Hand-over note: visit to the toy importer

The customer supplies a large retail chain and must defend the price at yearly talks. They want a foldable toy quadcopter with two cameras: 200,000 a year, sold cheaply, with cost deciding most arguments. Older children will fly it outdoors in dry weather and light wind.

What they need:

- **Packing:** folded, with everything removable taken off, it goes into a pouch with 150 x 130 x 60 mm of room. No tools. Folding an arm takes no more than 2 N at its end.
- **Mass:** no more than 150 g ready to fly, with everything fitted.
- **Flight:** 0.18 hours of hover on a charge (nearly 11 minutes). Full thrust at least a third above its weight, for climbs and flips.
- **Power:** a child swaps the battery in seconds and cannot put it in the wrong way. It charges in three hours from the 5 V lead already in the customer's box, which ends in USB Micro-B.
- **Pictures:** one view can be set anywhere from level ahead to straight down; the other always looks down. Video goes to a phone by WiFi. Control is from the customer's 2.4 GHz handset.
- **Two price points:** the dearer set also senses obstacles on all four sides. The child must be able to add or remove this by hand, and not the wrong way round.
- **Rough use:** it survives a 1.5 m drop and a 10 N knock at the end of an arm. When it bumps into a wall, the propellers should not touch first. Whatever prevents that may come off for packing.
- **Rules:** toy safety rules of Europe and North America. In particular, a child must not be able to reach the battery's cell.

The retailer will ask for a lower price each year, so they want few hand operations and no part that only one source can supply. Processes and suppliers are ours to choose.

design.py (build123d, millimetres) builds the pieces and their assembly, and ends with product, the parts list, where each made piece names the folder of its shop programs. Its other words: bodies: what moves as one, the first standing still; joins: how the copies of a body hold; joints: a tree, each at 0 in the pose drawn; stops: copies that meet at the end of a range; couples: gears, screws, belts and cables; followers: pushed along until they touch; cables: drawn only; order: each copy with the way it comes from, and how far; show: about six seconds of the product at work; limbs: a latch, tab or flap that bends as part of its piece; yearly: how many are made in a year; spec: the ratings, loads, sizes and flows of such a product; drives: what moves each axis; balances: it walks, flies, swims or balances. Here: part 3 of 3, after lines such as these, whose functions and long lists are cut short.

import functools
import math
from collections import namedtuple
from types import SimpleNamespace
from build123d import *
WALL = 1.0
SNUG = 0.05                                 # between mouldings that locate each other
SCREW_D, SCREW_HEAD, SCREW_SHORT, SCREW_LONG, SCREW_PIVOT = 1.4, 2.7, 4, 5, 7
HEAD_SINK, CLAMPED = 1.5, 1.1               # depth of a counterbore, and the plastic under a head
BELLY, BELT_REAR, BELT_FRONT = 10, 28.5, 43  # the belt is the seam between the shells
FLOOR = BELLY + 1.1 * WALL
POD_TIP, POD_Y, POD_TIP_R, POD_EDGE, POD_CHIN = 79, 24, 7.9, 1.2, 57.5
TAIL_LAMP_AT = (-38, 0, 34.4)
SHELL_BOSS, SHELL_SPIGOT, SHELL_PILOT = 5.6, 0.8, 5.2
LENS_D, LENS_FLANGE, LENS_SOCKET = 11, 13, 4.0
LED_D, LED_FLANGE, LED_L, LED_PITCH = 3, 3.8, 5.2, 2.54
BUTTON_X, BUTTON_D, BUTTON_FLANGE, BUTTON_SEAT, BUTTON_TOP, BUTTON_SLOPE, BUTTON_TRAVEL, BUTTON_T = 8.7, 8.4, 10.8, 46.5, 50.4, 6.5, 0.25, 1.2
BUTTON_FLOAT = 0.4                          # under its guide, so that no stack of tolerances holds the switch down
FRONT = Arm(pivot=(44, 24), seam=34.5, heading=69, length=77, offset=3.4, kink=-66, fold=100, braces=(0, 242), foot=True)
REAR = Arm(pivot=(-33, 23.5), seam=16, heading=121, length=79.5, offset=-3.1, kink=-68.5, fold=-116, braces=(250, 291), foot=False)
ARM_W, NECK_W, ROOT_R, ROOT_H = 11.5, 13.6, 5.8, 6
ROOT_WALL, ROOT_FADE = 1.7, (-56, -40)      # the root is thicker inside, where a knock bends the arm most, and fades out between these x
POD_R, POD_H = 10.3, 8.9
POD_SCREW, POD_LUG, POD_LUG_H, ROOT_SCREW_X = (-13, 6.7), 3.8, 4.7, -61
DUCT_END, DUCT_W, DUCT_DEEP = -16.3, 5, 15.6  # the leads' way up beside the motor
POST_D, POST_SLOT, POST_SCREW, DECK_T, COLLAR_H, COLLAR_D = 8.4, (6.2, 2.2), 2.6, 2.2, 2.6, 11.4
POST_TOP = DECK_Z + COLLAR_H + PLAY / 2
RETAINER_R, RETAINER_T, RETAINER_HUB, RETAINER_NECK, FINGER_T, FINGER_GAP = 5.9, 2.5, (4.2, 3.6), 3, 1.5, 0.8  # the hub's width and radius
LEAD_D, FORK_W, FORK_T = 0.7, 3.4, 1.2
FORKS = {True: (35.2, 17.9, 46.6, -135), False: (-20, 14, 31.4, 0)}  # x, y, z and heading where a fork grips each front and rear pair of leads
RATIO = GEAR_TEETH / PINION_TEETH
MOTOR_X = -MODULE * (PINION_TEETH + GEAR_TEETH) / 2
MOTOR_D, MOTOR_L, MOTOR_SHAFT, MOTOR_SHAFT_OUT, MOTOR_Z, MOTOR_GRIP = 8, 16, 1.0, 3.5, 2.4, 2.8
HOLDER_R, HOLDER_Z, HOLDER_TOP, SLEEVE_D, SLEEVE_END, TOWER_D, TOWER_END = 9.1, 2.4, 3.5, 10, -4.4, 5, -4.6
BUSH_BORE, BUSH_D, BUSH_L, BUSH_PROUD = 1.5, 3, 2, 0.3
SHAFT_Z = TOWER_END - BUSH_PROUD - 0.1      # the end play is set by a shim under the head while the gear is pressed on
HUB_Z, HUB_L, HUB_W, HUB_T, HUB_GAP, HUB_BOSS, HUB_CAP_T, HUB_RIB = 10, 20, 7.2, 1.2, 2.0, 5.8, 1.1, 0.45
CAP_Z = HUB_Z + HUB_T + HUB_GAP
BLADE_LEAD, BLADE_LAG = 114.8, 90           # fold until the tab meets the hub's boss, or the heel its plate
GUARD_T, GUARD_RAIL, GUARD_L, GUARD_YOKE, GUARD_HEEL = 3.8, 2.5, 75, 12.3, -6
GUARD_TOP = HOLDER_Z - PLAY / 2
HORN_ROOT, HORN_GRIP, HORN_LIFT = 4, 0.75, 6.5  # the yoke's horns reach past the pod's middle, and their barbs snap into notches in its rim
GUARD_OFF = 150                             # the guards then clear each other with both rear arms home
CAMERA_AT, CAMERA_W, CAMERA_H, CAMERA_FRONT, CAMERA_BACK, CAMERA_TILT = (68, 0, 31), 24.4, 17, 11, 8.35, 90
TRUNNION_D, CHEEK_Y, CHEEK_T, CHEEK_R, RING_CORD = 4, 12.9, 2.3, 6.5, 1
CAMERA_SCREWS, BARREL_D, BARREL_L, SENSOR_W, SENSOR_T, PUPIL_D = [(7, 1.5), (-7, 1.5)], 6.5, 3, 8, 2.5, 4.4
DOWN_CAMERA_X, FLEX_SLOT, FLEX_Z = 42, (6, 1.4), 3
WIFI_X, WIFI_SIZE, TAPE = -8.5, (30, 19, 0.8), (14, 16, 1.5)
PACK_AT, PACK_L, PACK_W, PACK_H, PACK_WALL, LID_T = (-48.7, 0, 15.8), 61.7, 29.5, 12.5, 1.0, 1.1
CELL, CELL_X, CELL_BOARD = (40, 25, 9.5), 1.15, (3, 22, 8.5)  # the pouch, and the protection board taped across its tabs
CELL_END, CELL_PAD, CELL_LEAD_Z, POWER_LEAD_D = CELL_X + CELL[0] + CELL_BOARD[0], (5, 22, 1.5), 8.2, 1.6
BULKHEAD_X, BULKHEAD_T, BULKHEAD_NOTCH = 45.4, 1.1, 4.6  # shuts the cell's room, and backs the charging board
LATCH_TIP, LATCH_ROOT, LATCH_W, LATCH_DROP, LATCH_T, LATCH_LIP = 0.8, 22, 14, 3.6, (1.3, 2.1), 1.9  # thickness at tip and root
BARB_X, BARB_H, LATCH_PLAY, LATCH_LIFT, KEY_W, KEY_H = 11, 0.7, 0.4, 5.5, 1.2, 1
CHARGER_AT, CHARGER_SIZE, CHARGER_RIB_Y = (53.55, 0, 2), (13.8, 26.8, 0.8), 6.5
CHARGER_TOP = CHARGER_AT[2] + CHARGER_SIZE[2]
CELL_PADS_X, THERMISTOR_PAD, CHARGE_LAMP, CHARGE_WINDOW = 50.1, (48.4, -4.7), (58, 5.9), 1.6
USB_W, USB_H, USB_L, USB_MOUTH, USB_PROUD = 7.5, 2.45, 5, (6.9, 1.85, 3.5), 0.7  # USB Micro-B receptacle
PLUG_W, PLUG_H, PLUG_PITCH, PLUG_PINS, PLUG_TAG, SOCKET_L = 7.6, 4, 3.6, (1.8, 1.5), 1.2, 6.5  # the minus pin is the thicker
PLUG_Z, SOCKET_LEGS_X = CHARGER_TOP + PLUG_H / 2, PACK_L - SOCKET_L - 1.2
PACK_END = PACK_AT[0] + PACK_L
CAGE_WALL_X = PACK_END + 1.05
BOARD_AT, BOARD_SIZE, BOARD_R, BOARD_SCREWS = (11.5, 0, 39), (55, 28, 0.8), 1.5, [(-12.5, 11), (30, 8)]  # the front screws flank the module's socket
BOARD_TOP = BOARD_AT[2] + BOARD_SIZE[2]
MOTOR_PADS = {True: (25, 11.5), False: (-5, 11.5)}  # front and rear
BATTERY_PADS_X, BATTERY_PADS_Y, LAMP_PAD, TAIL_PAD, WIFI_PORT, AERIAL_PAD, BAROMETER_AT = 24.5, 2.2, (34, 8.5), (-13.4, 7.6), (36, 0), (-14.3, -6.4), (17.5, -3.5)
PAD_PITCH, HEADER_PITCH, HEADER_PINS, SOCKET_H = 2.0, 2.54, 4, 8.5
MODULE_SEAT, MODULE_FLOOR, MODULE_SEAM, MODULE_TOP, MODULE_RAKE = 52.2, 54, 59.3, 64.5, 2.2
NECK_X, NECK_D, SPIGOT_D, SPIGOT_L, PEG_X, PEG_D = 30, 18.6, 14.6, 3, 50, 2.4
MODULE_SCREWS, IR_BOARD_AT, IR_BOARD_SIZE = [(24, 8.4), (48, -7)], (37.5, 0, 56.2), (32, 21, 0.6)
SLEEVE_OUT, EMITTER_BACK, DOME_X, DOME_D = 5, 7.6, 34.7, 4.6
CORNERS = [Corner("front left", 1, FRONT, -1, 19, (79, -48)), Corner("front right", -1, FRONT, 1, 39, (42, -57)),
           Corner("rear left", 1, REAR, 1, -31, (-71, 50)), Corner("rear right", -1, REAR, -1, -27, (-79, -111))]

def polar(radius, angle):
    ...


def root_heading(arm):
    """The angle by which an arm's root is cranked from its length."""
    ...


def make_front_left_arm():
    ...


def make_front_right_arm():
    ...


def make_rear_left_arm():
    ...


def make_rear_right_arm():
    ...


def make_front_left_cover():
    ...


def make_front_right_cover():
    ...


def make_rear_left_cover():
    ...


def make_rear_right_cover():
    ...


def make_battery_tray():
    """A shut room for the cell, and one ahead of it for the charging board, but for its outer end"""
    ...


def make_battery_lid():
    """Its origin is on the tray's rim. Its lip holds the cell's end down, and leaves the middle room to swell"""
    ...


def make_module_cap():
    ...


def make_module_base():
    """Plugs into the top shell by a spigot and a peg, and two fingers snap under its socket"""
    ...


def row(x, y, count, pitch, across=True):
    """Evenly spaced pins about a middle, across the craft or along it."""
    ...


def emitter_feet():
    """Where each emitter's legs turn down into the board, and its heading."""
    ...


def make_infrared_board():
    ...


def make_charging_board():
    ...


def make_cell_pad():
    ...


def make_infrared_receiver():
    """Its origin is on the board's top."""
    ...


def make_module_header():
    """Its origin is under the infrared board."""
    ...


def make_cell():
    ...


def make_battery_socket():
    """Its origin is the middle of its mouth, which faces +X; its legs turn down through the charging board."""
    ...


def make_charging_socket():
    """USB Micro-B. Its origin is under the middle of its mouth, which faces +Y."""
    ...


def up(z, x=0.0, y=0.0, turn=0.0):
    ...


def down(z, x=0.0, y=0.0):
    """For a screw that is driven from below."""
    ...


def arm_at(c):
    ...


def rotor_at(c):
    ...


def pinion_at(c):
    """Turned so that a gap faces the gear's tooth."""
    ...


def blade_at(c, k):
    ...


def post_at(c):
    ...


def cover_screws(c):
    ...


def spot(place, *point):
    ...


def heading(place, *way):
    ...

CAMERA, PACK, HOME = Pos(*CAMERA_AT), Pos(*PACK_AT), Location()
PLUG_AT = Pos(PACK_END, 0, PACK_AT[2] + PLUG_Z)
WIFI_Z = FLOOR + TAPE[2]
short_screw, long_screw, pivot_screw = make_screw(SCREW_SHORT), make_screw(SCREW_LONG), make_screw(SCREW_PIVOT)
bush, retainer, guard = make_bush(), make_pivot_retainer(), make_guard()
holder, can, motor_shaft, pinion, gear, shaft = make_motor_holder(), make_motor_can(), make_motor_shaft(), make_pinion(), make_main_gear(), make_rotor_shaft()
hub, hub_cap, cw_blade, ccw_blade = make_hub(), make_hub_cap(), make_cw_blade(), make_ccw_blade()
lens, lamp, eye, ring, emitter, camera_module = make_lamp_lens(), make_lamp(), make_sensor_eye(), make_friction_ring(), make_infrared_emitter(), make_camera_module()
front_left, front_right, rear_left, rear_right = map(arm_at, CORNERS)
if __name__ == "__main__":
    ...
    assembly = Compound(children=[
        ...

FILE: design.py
        CAMERA * Location((CAMERA_FRONT - 1.3 * WALL, 0, 0), (0, 90, 0)) * camera_module,  # Front camera-1
        *[CAMERA * Location((-SHELL_SPIGOT - CLAMPED, y, z), (0, -90, 0)) * short_screw for y, z in CAMERA_SCREWS],  # Camera screw
        *[CAMERA * Location((0, side * (CAMERA_W / 2 + CHEEK_Y) / 2, 0), (90, 0, 0)) * ring for side in (1, -1)],  # Friction ring
        HOME * make_module_base(),  # Module base-1
        HOME * make_module_cap(),  # Module cap-1
        Pos(*IR_BOARD_AT) * make_infrared_board(),  # Infrared board-1
        *[up(MODULE_SEAM, *foot) * emitter for foot in emitter_feet()],  # Infrared emitter
        up(IR_BOARD_AT[2] + IR_BOARD_SIZE[2], DOME_X) * make_infrared_receiver(),  # Infrared receiver-1
        up(IR_BOARD_AT[2], NECK_X) * make_module_header(),  # Module header-1
        *[down(MODULE_FLOOR, *p) * pivot_screw for p in MODULE_SCREWS],  # Module screw
        PACK * make_battery_tray(),  # Battery tray-1
        PACK * up(PACK_H - LID_T) * make_battery_lid(),  # Battery lid-1
        PACK * up(PACK_WALL, CELL_X) * make_cell(),  # Cell-1
        PACK * Location((CELL_END, 0, PACK_WALL + 0.6 + CELL_PAD[0] / 2), (0, 90, 0)) * make_cell_pad(),  # Cell pad-1
        PACK * Pos(*CHARGER_AT) * make_charging_board(),  # Charging board-1
        PACK * up(CHARGER_TOP, CHARGER_AT[0], CHARGER_SIZE[1] / 2 + USB_PROUD) * make_charging_socket(),  # Charging socket-1
        PLUG_AT * make_battery_socket(),  # Battery socket-1
        front_left * make_front_left_arm(),  # Front left arm-1
        front_right * make_front_right_arm(),  # Front right arm-1
        rear_left * make_rear_left_arm(),  # Rear left arm-1
        rear_right * make_rear_right_arm(),  # Rear right arm-1
        front_left * make_front_left_cover(),  # Front left cover-1
        front_right * make_front_right_cover(),  # Front right cover-1
        rear_left * make_rear_left_cover(),  # Rear left cover-1
        rear_right * make_rear_right_cover(),  # Rear right cover-1
        *[place * short_screw for c in CORNERS for place in cover_screws(c)],  # Cover screw
        *[post_at(c) * retainer for c in CORNERS],  # Pivot retainer
        *[post_at(c) * up(RETAINER_T, 0, y) * pivot_screw for c in CORNERS for y in (POST_SCREW, -POST_SCREW)],  # Pivot screw
        *[arm_at(c) * holder for c in CORNERS],  # Motor holder
        *[arm_at(c) * up(z) * bush for c in CORNERS for z in (HOLDER_TOP + BUSH_PROUD - BUSH_L, TOWER_END - BUSH_PROUD)],  # Bush
        *[arm_at(c) * up(MOTOR_Z, MOTOR_X) * can for c in CORNERS],  # Motor
        *[arm_at(c) * up(MOTOR_Z, MOTOR_X) * motor_shaft for c in CORNERS],  # Motor shaft
        *[pinion_at(c) * pinion for c in CORNERS],  # Pinion
        *[rotor_at(c) * gear for c in CORNERS],  # Main gear
        *[rotor_at(c) * up(SHAFT_Z) * shaft for c in CORNERS],  # Rotor shaft
        *[rotor_at(c) * up(HUB_Z) * hub for c in CORNERS],  # Propeller hub
        *[rotor_at(c) * up(CAP_Z) * hub_cap for c in CORNERS],  # Hub cap
        *[rotor_at(c) * up(CAP_Z + HUB_CAP_T) * long_screw for c in CORNERS],  # Hub screw
        *[blade_at(c, k) * cw_blade for c in CORNERS if c.spin < 0 for k in (0, 1)],  # CW propeller blade
        *[blade_at(c, k) * ccw_blade for c in CORNERS if c.spin > 0 for k in (0, 1)],  # CCW propeller blade
        *[arm_at(c) * guard for c in CORNERS],  # Guard
    ])


# ---------------------------------------------------------------- the product

BLACK, DARK = "#2b2c30 plastic", "#232427 plastic"
MOTOR = "coreless motor 8 x 16, knurled shaft 1, 3.7 V, 2 A, 50000 rpm, with suppression capacitor"
SWITCH = "tactile switch 6 x 6 x 5, surface mount, 1.6 N"
X, Y, Z = [1, 0, 0], [0, 1, 0], [0, 0, 1]
BACK, DOWN = [-1, 0, 0], [0, 0, -1]


def made(name, material="ABS", finish=BLACK, **more):
    return name, {"folder": name.lower().replace(" ", "_"), "material": material, "finish": finish, **more}


def bought(name, what, material, finish, grams):
    return name, {"bought": what, "material": material, "finish": finish, "grams": grams}


def copies(name, count, first=1):
    return [f"{name}-{first + k}" for k in range(count)]


def kit(c):
    """The names of the copies at one corner."""
    n, place = CORNERS.index(c), c.name.capitalize()
    hand = [other for other in CORNERS if other.spin == c.spin].index(c)
    single = {"holder": "Motor holder", "can": "Motor", "spindle": "Motor shaft", "pinion": "Pinion", "gear": "Main gear", "shaft": "Rotor shaft",
              "hub": "Propeller hub", "cap": "Hub cap", "screw": "Hub screw", "retainer": "Pivot retainer", "guard": "Guard"}
    return SimpleNamespace(**{key: f"{name}-{n + 1}" for key, name in single.items()}, arm=f"{place} arm-1", cover=f"{place} cover-1",
                           bushes=copies("Bush", 2, 2 * n + 1), cover_screws=copies("Cover screw", 4, 4 * n + 1), pivot_screws=copies("Pivot screw", 2, 2 * n + 1),
                           blades=copies(("CCW" if c.spin > 0 else "CW") + " propeller blade", 2, 2 * hand + 1))


def put(names, way=None, travel=30):
    names = [names] if isinstance(names, str) else names
    return {"put": names, "from": way, "travel": travel} if way else {"put": names}


def opened(c):
    """Both blades flung out straight."""
    return {f"{c.name} blade {k + 1}": -fold for k, fold in enumerate(c.blades)}


def stowed(c):
    """Both blades side by side along the arm, a little away from the body."""
    away = c.side * math.copysign(STOW_SPLAY, c.arm.fold)
    turn = (c.side * c.arm.heading + 90 + away - c.hub) * c.spin % 360
    return {f"{c.name} rotor": turn, f"{c.name} blade 1": STOW_FOLD - c.blades[0], f"{c.name} blade 2": -STOW_FOLD - c.blades[1]}


def motor_leads(c):
    """From the motor's rear cap up its duct, along the arm, through the pivot and a fork, and on to the top of the flight board; the first is plus."""
    at, post, name, s = arm_at(c), post_at(c), f"{c.name} arm", c.side
    (px, py), (x, y), rear = c.arm.pivot, MOTOR_PADS[c.arm.foot], MOTOR_Z - MOTOR_L - LEAD_D / 2
    (fx, fy, fz, aim), plus, top = FORKS[c.arm.foot], 1 if c.arm.foot else -1, c.arm.seam + POST_TOP + RETAINER_T
    root = Vector(-c.arm.length, s * c.arm.offset) + polar(4.2, s * root_heading(c.arm))
    for k, colour in zip((plus, -plus), ("red", "blue") if c.spin > 0 else ("white", "black")):
        beside = k * 0.45
        inside = [((MOTOR_X - 3.6, beside, rear), BACK), ((DUCT_END + 2, beside, rear + 2.2), Z), ((DUCT_END + 2, beside, -1), Z), ((-18, beside, 2.8), BACK),
                  ((ROOT_SCREW_X + 9, k * 2.4, 2.6), BACK), ((ROOT_SCREW_X, k * 2.6, 2.6), BACK), ((root.X, root.Y + beside, 1), tuple(-polar(1, s * root_heading(c.arm))))]
        way = [[name, spot(at, *p), heading(at, *d)] for p, d in inside]
        way += [[name, spot(post, -(RETAINER_HUB[0] + LEAD_D) / 2 - SNUG, s * plus * beside * 0.8, z), Z] for z in (ROOT_H - ROOT_WALL - POST_TOP, RETAINER_T - 0.3)]
        fork = [(tuple(Vector(fx, fy, fz + k * LEAD_D / 2) + polar(side * FORK_T, aim)), tuple(polar(1, aim))) for side in (-1, 1)]
        if c.arm.foot:
            over = [((px - 4.6, py - 0.9 - beside, top + 2.1), (-0.75, -0.65, 0)), *fork, ((x + k * PAD_PITCH / 2, y, BOARD_TOP), DOWN)]
        else:
            over = [((px + 4.5, py - 3.5 + beside, top + 3.4), (0.5, -0.85, 0)), *fork, ((x - 3 + k * PAD_PITCH / 2, y + 5, BOARD_AT[2]), (0.4, 0, 0.9)),
                    ((x - 0.6 + k * PAD_PITCH / 2, y + 2.5, BOARD_TOP + 3), (0.3, -0.95, 0)), ((x + k * PAD_PITCH / 2, y, BOARD_TOP), DOWN)]
        way += [["frame", [p[0], s * p[1], p[2]], [d[0], s * d[1], d[2]]] for p, d in over]
        yield {"d": LEAD_D, "finish": f"{colour} plastic", "through": way}


def wire(d, colour, *way):
    return {"d": d, "finish": f"{colour} plastic", "through": [[body, list(point), list(direction)] for body, point, direction in way]}


STOW_FOLD, STOW_SPLAY = 86, 14
CAMERA_COPIES = ["Camera front shell-1", "Camera back shell-1", "Front camera-1", *copies("Camera screw", 2), *copies("Friction ring", 2)]
bodies = {"frame": ["Bottom shell-1"], "camera": CAMERA_COPIES, "button": ["Power button-1", "Switch plunger-1"],
          "battery": ["Battery tray-1", "Battery lid-1", "Cell-1", "Cell pad-1", "Charging board-1", "Charging socket-1", "Battery socket-1"]}
# The battery's lid has an ultrasonic weld on its energy director, and the foam pads stick by their own adhesive.
joins = [["Tail lens-1", "Top shell-1", "glue"], ["Module base-1", "Top shell-1", "snap"], ["Battery lid-1", "Battery tray-1", "weld"],
         *([f"Dummy sensor eye-{n}", "Top shell-1", "glue"] for n in (1, 2)), ["Tail lamp-1", "Battery cage-1", "glue"], *([f"Lamp-{n}", f"Lamp lens-{n}", "glue"] for n in (1, 2)),
         ["Foam tape-1", "Bottom shell-1", "glue"], ["WiFi board-1", "Foam tape-1", "glue"], ["Cell-1", "Battery tray-1", "glue"], ["Cell pad-1", "Cell-1", "glue"],
         ["Downward camera-1", "Bottom shell-1", "glue"], ["Front camera-1", "Camera front shell-1", "glue"], ["Barometer foam-1", "Top shell-1", "glue"],
         *([part, "Charging board-1", "solder"] for part in ("Battery socket-1", "Charging socket-1")),
         *([part, "Flight board-1", "solder"] for part in ("Power switch-1", "Module socket-1", "WiFi socket-1", "Wire aerial-1")),
         *([part, "Infrared board-1", "solder"] for part in ("Module header-1", "Infrared receiver-1", *copies("Infrared emitter", 4)))]
joints = [{"name": "camera tilt", "type": "hinge", "on": "frame", "moves": "camera", "at": CAMERA_AT, "axis": Y, "range": [0, CAMERA_TILT], "holds_by": ["Friction ring-1", "Bottom shell-1"]},
          {"name": "power button", "type": "slide", "on": "frame", "moves": "button", "at": [BUTTON_X, 0, BUTTON_SEAT], "axis": DOWN, "range": [-BUTTON_FLOAT, BUTTON_TRAVEL],
           "holds_by": ["Switch plunger-1", "Power switch-1"]},                     # the button only rests on the plunger, which stays behind when it floats up
          {"name": "battery", "type": "slide", "on": "frame", "moves": "battery", "at": spot(PACK, PACK_L / 2, 0, PACK_H / 2), "axis": BACK, "range": [0, PACK_L], "comes_out": True,
           "after": {"battery latch": LATCH_LIFT}, "holds_by": ["Battery tray-1", "Bottom shell-1"]}]
stops = [{"joint": "camera tilt", "at": 0, "between": ["Camera back shell-1", "Bottom shell-1"]}, {"joint": "camera tilt", "at": CAMERA_TILT, "between": ["Camera front shell-1", "Bottom shell-1"]},
         {"joint": "power button", "at": -BUTTON_FLOAT, "between": ["Power button-1", "Top shell-1"]}, {"joint": "power button", "at": BUTTON_TRAVEL, "between": ["Switch plunger-1", "Power switch-1"]},
         {"joint": "battery", "at": 0, "between": ["Battery socket-1", "Battery plug-1"]}]
limbs = [{"name": "battery latch", "of": "Battery tray-1", "box": [[LATCH_TIP - 0.5, -LATCH_W / 2 - 0.5, -LATCH_DROP - LATCH_LIP - 0.5], [LATCH_ROOT - 0.6, LATCH_W / 2 + 0.5, -0.9]],
          "at": spot(PACK, LATCH_ROOT - 0.6, 0, LATCH_T[1] / 2 - LATCH_DROP), "axis": Y, "range": [0, LATCH_LIFT]}]  # it lets go at about 4.3 N
couples, followers, drives, arm_groups, arm_steps, last_steps = [], [], [], [], [], []

for c in CORNERS:
    k, at, name = kit(c), arm_at(c), c.name
    sense, bare = [0, 0, c.spin], {} if c.arm.foot else {f"{name} guard": GUARD_OFF}  # a rear arm goes home only without its guard
    horns = {f"{name} horn {n}": side for n, side in ((1, 1), (2, -1))}
    bodies |= {f"{name} arm": [k.arm, k.cover, k.holder, k.can, k.retainer, *k.bushes, *k.cover_screws, *k.pivot_screws], f"{name} guard": [k.guard],
               f"{name} propeller": [k.shaft, k.gear, k.hub, k.cap, k.screw], f"{name} motor": [k.spindle, k.pinion], f"{name} blade 1": k.blades[:1], f"{name} blade 2": k.blades[1:]}
    joins += [[k.gear, k.shaft, "press"], [k.pinion, k.spindle, "press"], [k.can, k.holder, "press"], *([b, k.holder, "press"] for b in k.bushes)]
    joints += [{"name": f"{name} fold", "type": "hinge", "on": "frame", "moves": f"{name} arm", "at": spot(post_at(c), 0, 0, -COLLAR_H / 2), "axis": [0, 0, c.side * math.copysign(1, c.arm.fold)],
                "range": [0, abs(c.arm.fold)], "after": stowed(c) | bare, "holds_by": [k.retainer, "Bottom shell-1"], "lifted": True},
               {"name": f"{name} rotor", "type": "hinge", "on": f"{name} arm", "moves": f"{name} propeller", "at": spot(at, 0, 0, 0), "axis": sense},
               {"name": f"{name} motor", "type": "hinge", "on": f"{name} arm", "moves": f"{name} motor", "at": spot(at, MOTOR_X, 0, 0), "axis": sense},
               {"name": f"{name} guard", "type": "slide", "on": f"{name} arm", "moves": f"{name} guard", "at": spot(at, POD_R, 0, GUARD_TOP / 2), "axis": heading(at, *X), "range": [0, GUARD_OFF],
                "comes_out": True, "after": dict.fromkeys(horns, HORN_LIFT), "holds_by": [k.guard, k.arm]}]  # no hand lifts the horns: their barbs' ramps spread them at a pull of about 8 N
    limbs += [{"name": horn, "of": k.guard, "box": [[GUARD_HEEL - 1, min(7 * side, 14 * side), -GUARD_T], [HORN_ROOT, max(7 * side, 14 * side), GUARD_T]],
               "at": spot(at, HORN_ROOT, side * (POD_R + 0.6), GUARD_TOP - GUARD_T / 2), "axis": [0, 0, -side], "range": [0, HORN_LIFT]} for horn, side in horns.items()]
    stops.append({"joint": f"{name} guard", "at": 0, "between": [k.guard, k.arm]})
    stops += [{"joint": f"{name} fold", "at": end, "between": [k.arm, "Bottom shell-1"]} for end in (0, abs(c.arm.fold))]
    for n, fold in enumerate(c.blades):
        ends = sorted(c.spin * end - fold for end in (BLADE_LEAD, -BLADE_LAG))
        joints.append({"name": f"{name} blade {n + 1}", "type": "hinge", "on": f"{name} propeller", "moves": f"{name} blade {n + 1}", "at": spot(blade_at(c, n), 0, 0, 0), "axis": Z,
                       "range": ends, "after": {f"{name} blade {2 - n}": -c.blades[1 - n]}, "holds_by": "load"})
        stops += [{"joint": f"{name} blade {n + 1}", "at": end, "between": [k.blades[n], k.hub]} for end in ends]
    # An arm leaves its stop at 25 mN m, and clicks over at 50; the rotor's reaction is 8 at most.
    for n, side in ((1, 1), (2, -1)):
        click, root = f"{name} click {n}", side * (RETAINER_HUB[0] / 2 + SNUG)
        limbs.append({"name": click, "of": k.retainer, "box": [[min(root, side * 7), -7, -2], [max(root, side * 7), 7, RETAINER_T + 1]],
                      "at": spot(post_at(c), root, -side * (RETAINER_R - FINGER_T + 0.3), RETAINER_T / 2), "axis": heading(post_at(c), side, 0, 0), "range": [0, 6]})
        followers.append({"joint": click, "between": [click, "Bottom shell-1"], "toward": -1})
    couples.append({"follows": f"{name} motor", "drive": f"{name} rotor", "ratio": -RATIO, "between": [k.pinion, k.gear]})
    # The motor gives 1.3 mN m at 2 A and 2.1 while it speeds up; the gear stage passes nine tenths of it. Hover takes 3.4 mN m at 7100 rpm, and full throttle lifts 1.5 times the weight.
    drives.append({"joint": f"{name} rotor", "by": [k.can, k.spindle], "rated": 0.0049, "peak": 0.008, "speed": 8600 * 6})
    arm_groups += [{"group": f"{name} motor", "steps": [put([k.can, k.spindle]), put(k.pinion, Z, 5)]},
                   {"group": f"{name} drive", "steps": [put(k.holder), put(k.bushes[0], Z, 5), put(k.bushes[1], DOWN, 5), put(k.shaft, DOWN, 16), put(k.gear, Z, 8), put(f"@{name} motor", DOWN, 16)]},
                   {"group": f"{name} arm", "steps": [put(k.arm), put(f"@{name} drive", DOWN, 16), put(k.cover, DOWN, 20), put(k.cover_screws, DOWN, 8)]}]
    arm_steps += [put(f"@{name} arm", DOWN, 6), put(k.retainer, Z, 10), put(k.pivot_screws, Z, 10)]
    last_steps += [put(k.hub, Z, 6), put(k.blades[0], Z, 8), put(k.blades[1], Z, 8), put(k.cap, Z, 5), put(k.screw, Z, 8), put(k.guard, heading(at, *X), 20)]


def everywhere(pose):
    return {joint: value for c in CORNERS for joint, value in pose(c).items()}


def turned(turns):
    return everywhere(lambda c: {f"{c.name} rotor": 360 * turns})


def folded(arm, share):
    return {f"{c.name} fold": abs(arm.fold) * share for c in CORNERS if c.arm is arm}


PLUG_TAGS, WIFI_EDGE, WIFI_TOP = PACK_END + 4.6, WIFI_X + WIFI_SIZE[0] / 2 - 0.25, WIFI_Z + WIFI_SIZE[2] + 0.6
PAST_FORK = 7.9                              # leads and flat cables pass on both sides of the battery plug's fork
SLACK_X, SLACK_Z, SLACK_R = 52, 29, 4        # the front camera's flat cable lies in a loose S in the nose, which pays out as the camera tilts
LAMP_TAIL = POD_TIP - 2 * WALL - SNUG - LENS_SOCKET - 4.3
product = {
    "name": "Folding toy quadcopter with two cameras",
    "yearly": 200000,
    "pieces": dict([
        made("Top shell"), made("Bottom shell"), made("Battery cage"), made("Power button"), made("Module base"), made("Module cap"),
        made("Camera front shell"), made("Camera back shell"), made("Battery tray", finish=DARK), made("Battery lid", finish=DARK),
        made("Lamp lens", "acrylic", "clear"), made("Tail lens", "acrylic", "#c9ccd2 plastic"), made("Dummy sensor eye", finish="#4a4c52 plastic"),
        *(made(f"{c.name.capitalize()} {part}") for c in CORNERS for part in ("arm", "cover")),
        made("Pivot retainer", "acetal (POM)", "white plastic"), made("Motor holder"), made("Main gear", "acetal (POM)", "white plastic"), made("Pinion", "PA6", "#e6dfc8 plastic"),
        made("Rotor shaft", "stainless steel 304", "steel"), made("Propeller hub"), made("Hub cap"),
        made("CW propeller blade", "PP"), made("CCW propeller blade", "PP"), made("Guard", "PP", DARK),
        made("Flight board", "FR4", "green"), made("Infrared board", "FR4", "green"), made("Charging board", "FR4", "green"),
        made("Foam tape", "foam", "white foam"), made("Cell pad", "foam", "dark grey foam"), made("Barometer foam", "foam", "dark grey foam"),
        *((f"{use} screw", {"bought": f"TAPPING {SCREW_D}x{SCREW_SHORT}"}) for use in ("Shell", "Cage", "Board", "Camera", "Cover")),
        *((f"{use} screw", {"bought": f"TAPPING {SCREW_D}x{SCREW_PIVOT}"}) for use in ("Module", "Pivot")), ("Hub screw", {"bought": f"TAPPING {SCREW_D}x{SCREW_LONG}"}),
        ("Friction ring", {"bought": f"ORING {TRUNNION_D}x{RING_CORD}"}), ("Lamp", {"bought": "LED 3", "finish": "clear"}), ("Tail lamp", {"bought": "LED 3", "finish": "red plastic"}),
        bought("Wire aerial", "tinned copper wire 0.6 x 31", "copper", "nickel", 0.08),
        bought("Motor", MOTOR, "steel, nickel plated", "nickel", 3.6), bought("Motor shaft", MOTOR, "stainless steel", "steel", 0.15),
        bought("Bush", "sintered bronze bush 1.5 x 3 x 2", "sintered bronze", "bronze", 0.07),
        bought("Cell", "lithium polymer pouch cell 952540, 3.7 V, 0.95 Ah, 25 C, with protection board and thermistor", "cell in aluminium foil", "aluminium", 20.5),
        bought("Battery socket", "polarised battery socket, 2 poles, 15 A, right-angle legs", "PA6", "white plastic", 0.45), bought("Battery plug", "polarised battery plug, 2 poles, 15 A", "PA6", "white plastic", 0.45),
        bought("Charging socket", "USB Micro-B socket, 5 V, 1.8 A", "stainless steel", "steel", 0.2),
        bought("Power switch", SWITCH, "PA6", "black plastic", 0.2), bought("Switch plunger", SWITCH, "PA6", "black plastic", 0.03),
        bought("Module socket", "pin socket, 4 poles, pitch 2.54", "PA6", "black plastic", 0.3), bought("Module header", "long pin header plug, 4 poles, pitch 2.54", "PA6", "black plastic", 0.3),
        bought("WiFi socket", "JST SH socket with plug, 4 poles, 1 A", "PA6", "white plastic", 0.1),
        bought("WiFi board", "WiFi video module for two cameras, 2.4 GHz, 3.7 V, 0.9 W", "FR4", "green", 1.8),
        bought("Front camera", "camera module 8 x 8, sold as 4K, on a flat cable", "PC", "black plastic", 0.5), bought("Downward camera", "camera module 8 x 8, 480p, on a flat cable", "PC", "black plastic", 0.5),
        bought("Infrared emitter", "IR LED 3 mm, 940 nm, 0.03 W, legs bent", "epoxy", "#15161c plastic", 0.1), bought("Infrared receiver", "infrared receiver 38 kHz, domed, 3 V", "epoxy", "#0c0c10 plastic", 0.3)]),
    "bodies": bodies, "joins": joins, "joints": joints, "stops": stops, "limbs": limbs, "followers": followers, "couples": couples, "drives": drives,
    "balances": True,
    # Rail VBAT: the cell, 3.7 V, 5.2 A in hover, 8.3 A at full throttle and 13.3 A while the motors speed up, through the battery plug and two 1.6 mm leads to the flight board.
    # Rail +3V0: regulator U5 on the flight board, 40 mA, for controller, inertial sensor, barometer, receiver and tail lamp (two leads).
    # Rail VSW: VBAT through switch Q6, 0.35 A, for the WiFi board (four leads), both nose lamps (Q5, two leads each) and the obstacle module (pin header).
    # Motors: 2 A each and 3.2 at their peak, on MOSFETs Q1 to Q4 with flyback diodes, two leads each through arm and pivot. They have no brake or encoder.
    # The controller reads each motor's current on a shunt, holds it to the peak, and cuts all drives when one stays there for 0.3 s: its rotor is blocked.
    # A long press on the power button, SW1, makes the controller cut all drives and VSW.
    # Rail VBUS: 5 V, 0.5 A from the pack's USB socket, which can be reached only outside the craft, to its charger; a third lead brings that the cell's thermistor.
    "cables": [
        *(lead for c in CORNERS for lead in motor_leads(c)),
        *(wire(POWER_LEAD_D, colour, ("frame", (PLUG_TAGS, s * PLUG_PITCH / 2, PACK_AT[2] + PLUG_Z), X), ("frame", (BATTERY_PADS_X, s * BATTERY_PADS_Y, BELT_REAR - 1), Z),
               ("frame", (BATTERY_PADS_X, s * BATTERY_PADS_Y, BOARD_AT[2]), Z)) for s, colour in ((1, "red"), (-1, "black"))),
        *(wire(POWER_LEAD_D, colour, ("battery", spot(PACK, CELL_END, s * PLUG_PITCH / 2, CELL_LEAD_Z), X), ("battery", spot(PACK, CELL_PADS_X, s * PLUG_PITCH / 2, CHARGER_TOP), DOWN))
          for s, colour in ((1, "red"), (-1, "black"))),
        wire(0.6, "yellow", ("battery", spot(PACK, CELL_END, 1 - BULKHEAD_NOTCH, CELL_LEAD_Z), X), ("battery", spot(PACK, *THERMISTOR_PAD, CHARGER_TOP), DOWN)),
        *(wire(0.6, colour, ("frame", (LAMP_TAIL, s * (POD_Y + k * LED_PITCH / 2), BELT_FRONT), BACK), ("frame", (57, s * (24.2 + k * 0.4), 45), (-1, 0, 0.2)), ("frame", (50.6, s * (19.2 + k * 0.4), 47.3), (-0.5, -s * 0.85, 0)),
               ("frame", (40, s * (10.5 + k * 0.4), 46), (-0.9, -s * 0.3, -0.3)), ("frame", (LAMP_PAD[0] + k * PAD_PITCH / 2, s * LAMP_PAD[1], BOARD_TOP), DOWN)) for s in (1, -1) for k, colour in ((1, "red"), (-1, "black"))),
        *(wire(0.6, colour, ("frame", (WIFI_EDGE - 2, y, WIFI_TOP - 0.3), X), ("frame", (CAGE_WALL_X + y / 2, y - PAST_FORK, WIFI_TOP + 0.3), X), ("frame", (28, y - PAST_FORK, 16), (1, 0, 0.3)),
               ("frame", (45, y - 2, 33), Z), ("frame", (WIFI_PORT[0] + 3.7, y, BOARD_TOP + 1.45), BACK)) for (_, y), colour in zip(row(0, 0, 4, 1), ("yellow", "white", "black", "red"))),
        wire(0.3, "orange", ("camera", spot(CAMERA, CAMERA_FRONT - 1.3 * WALL - BARREL_L - SENSOR_T, 0, FLEX_Z), BACK), ("camera", spot(CAMERA, -CAMERA_BACK, 0, FLEX_Z), BACK),
             ("frame", (54, 1, 37), BACK), ("frame", (SLACK_X - SLACK_R, 2, SLACK_Z + SLACK_R), DOWN), ("frame", (SLACK_X, 3, SLACK_Z), X),
             ("frame", (SLACK_X + SLACK_R, 4, SLACK_Z - SLACK_R), DOWN), ("frame", (SLACK_X, 5, SLACK_Z - 2 * SLACK_R), BACK),
             ("frame", (30, PAST_FORK, WIFI_TOP), BACK), ("frame", (CAGE_WALL_X, PAST_FORK, WIFI_TOP), BACK), ("frame", (WIFI_EDGE, 6, WIFI_TOP), BACK)),
        wire(0.3, "orange", ("frame", (DOWN_CAMERA_X - SENSOR_W / 2, 0, FLOOR + BARREL_L + 2), BACK), ("frame", (CAGE_WALL_X, -PAST_FORK, FLOOR + 1), BACK), ("frame", (WIFI_EDGE, -6, WIFI_TOP), BACK)),
        *(wire(0.6, colour, ("frame", (TAIL_LAMP_AT[0] + 4, k * LED_PITCH / 2, TAIL_LAMP_AT[2]), X), ("frame", (-22, TAIL_PAD[1] - 2.5 + k * 0.7, BOARD_AT[2]), (1, 0.4, 0.7)),
               ("frame", (TAIL_PAD[0] - 3 + k, TAIL_PAD[1] + k * 0.3, BOARD_TOP + 3 + k * 0.5), X), ("frame", (TAIL_PAD[0] + k * PAD_PITCH / 2, TAIL_PAD[1], BOARD_TOP), DOWN)) for k, colour in ((1, "red"), (-1, "black"))),
    ],
    # Each arm's leads go through its post as it is put on; all leads are soldered to the flight board from above, and the motors' pressed into their forks, before the top shell goes on.
    "order": [
        *arm_groups,
        {"group": "camera", "steps": [put("Camera front shell-1"), put("Front camera-1", BACK, 14), put("Camera back shell-1", BACK, 6), put(copies("Camera screw", 2), BACK, 12),
                                      put("Friction ring-1", Y, 5), put("Friction ring-2", [0, -1, 0], 5)]},
        {"group": "cage", "steps": [put("Battery cage-1"), put("Tail lamp-1", Z, 5)]},
        {"group": "flight board", "steps": [put("Flight board-1"), put(["Power switch-1", "Switch plunger-1"], Z, 5), put(["Module socket-1", "WiFi socket-1"], Z, 5), put("Wire aerial-1", DOWN, 5)]},
        *({"group": f"lamp {n}", "steps": [put(f"Lamp lens-{n}"), put(f"Lamp-{n}", BACK, 8)]} for n in (1, 2)),
        {"group": "top shell", "steps": [put("Top shell-1"), put(["Tail lens-1", *copies("Dummy sensor eye", 2)], Z, 8), put("Barometer foam-1", DOWN, 20)]},
        {"group": "infrared board", "steps": [put("Infrared board-1"), put([*copies("Infrared emitter", 4), "Infrared receiver-1"], Z, 5), put("Module header-1", DOWN, 5)]},
        {"group": "module", "steps": [put("Module base-1"), put("@infrared board", Z, 20), put("Module cap-1", Z, 12), put(copies("Module screw", 2), DOWN, 10)]},
        {"group": "cell", "steps": [put("Cell-1"), put("Cell pad-1", X, 5)]},
        {"group": "charging board", "steps": [put("Charging board-1"), put(["Battery socket-1", "Charging socket-1"], Z, 5)]},
        {"group": "battery", "steps": [put("Battery tray-1"), put("@cell", Z, 14), put("@charging board", Z, 14), put("Battery lid-1", Z, 8)]},
        put("Bottom shell-1"), put(["Foam tape-1", "Downward camera-1", "Battery plug-1"], Z, 40), put("WiFi board-1", Z, 40), *arm_steps, put("@camera", Z, 25),
        put("@cage", Z, 30), put(copies("Cage screw", 4), Z, 20), put("@flight board", Z, 15), put(copies("Board screw", 4), Z, 10), put(["@lamp 1", "@lamp 2"], Z, 12), put("Power button-1", Z, 8),
        put("@top shell", Z, 30), put(copies("Shell screw", 6), DOWN, 10), put("@module", Z, 14), *last_steps, put("@battery", BACK, PACK_L + 2)],
    "show": [{"move": {"power button": BUTTON_TRAVEL}, "seconds": 0.2}, {"light": True, "seconds": 0.1},
             {"move": {"power button": 0, **everywhere(opened), **turned(1)}, "seconds": 0.8},
             {"move": {**turned(7), "camera tilt": CAMERA_TILT}, "seconds": 1.4, "steady": True},
             {"move": {**turned(10), "camera tilt": 0}, "seconds": 0.9, "steady": True},
             {"move": {joint: value + 3600 * joint.endswith("rotor") for joint, value in everywhere(stowed).items()}, "seconds": 0.8},
             {"move": folded(REAR, 0.5), "seconds": 0.7}, {"move": folded(REAR, 0), "seconds": 0.6}, {"move": folded(FRONT, 1), "seconds": 0.8},
             {"move": folded(FRONT, 0), "seconds": 0.7}],                           # the rear arms go home only without their guards
    "spec": {"grams": 120, "volts": 3.7, "watts": 18, "run_hours": 0.18, "use": "toy, outdoor", "drop_mm": 1500,
             "loads": [load for c in CORNERS if c.side > 0 for load in (                # the right side mirrors the left
                 {"on": kit(c).arm, "newtons": 10, "way": DOWN, "at": spot(arm_at(c), 0, 6, POD_H - 0.2)}, {"on": kit(c).hub, "newtons": 0.5, "way": Z}, {"joint": f"{c.name} fold", "newtons": 2})]},
}
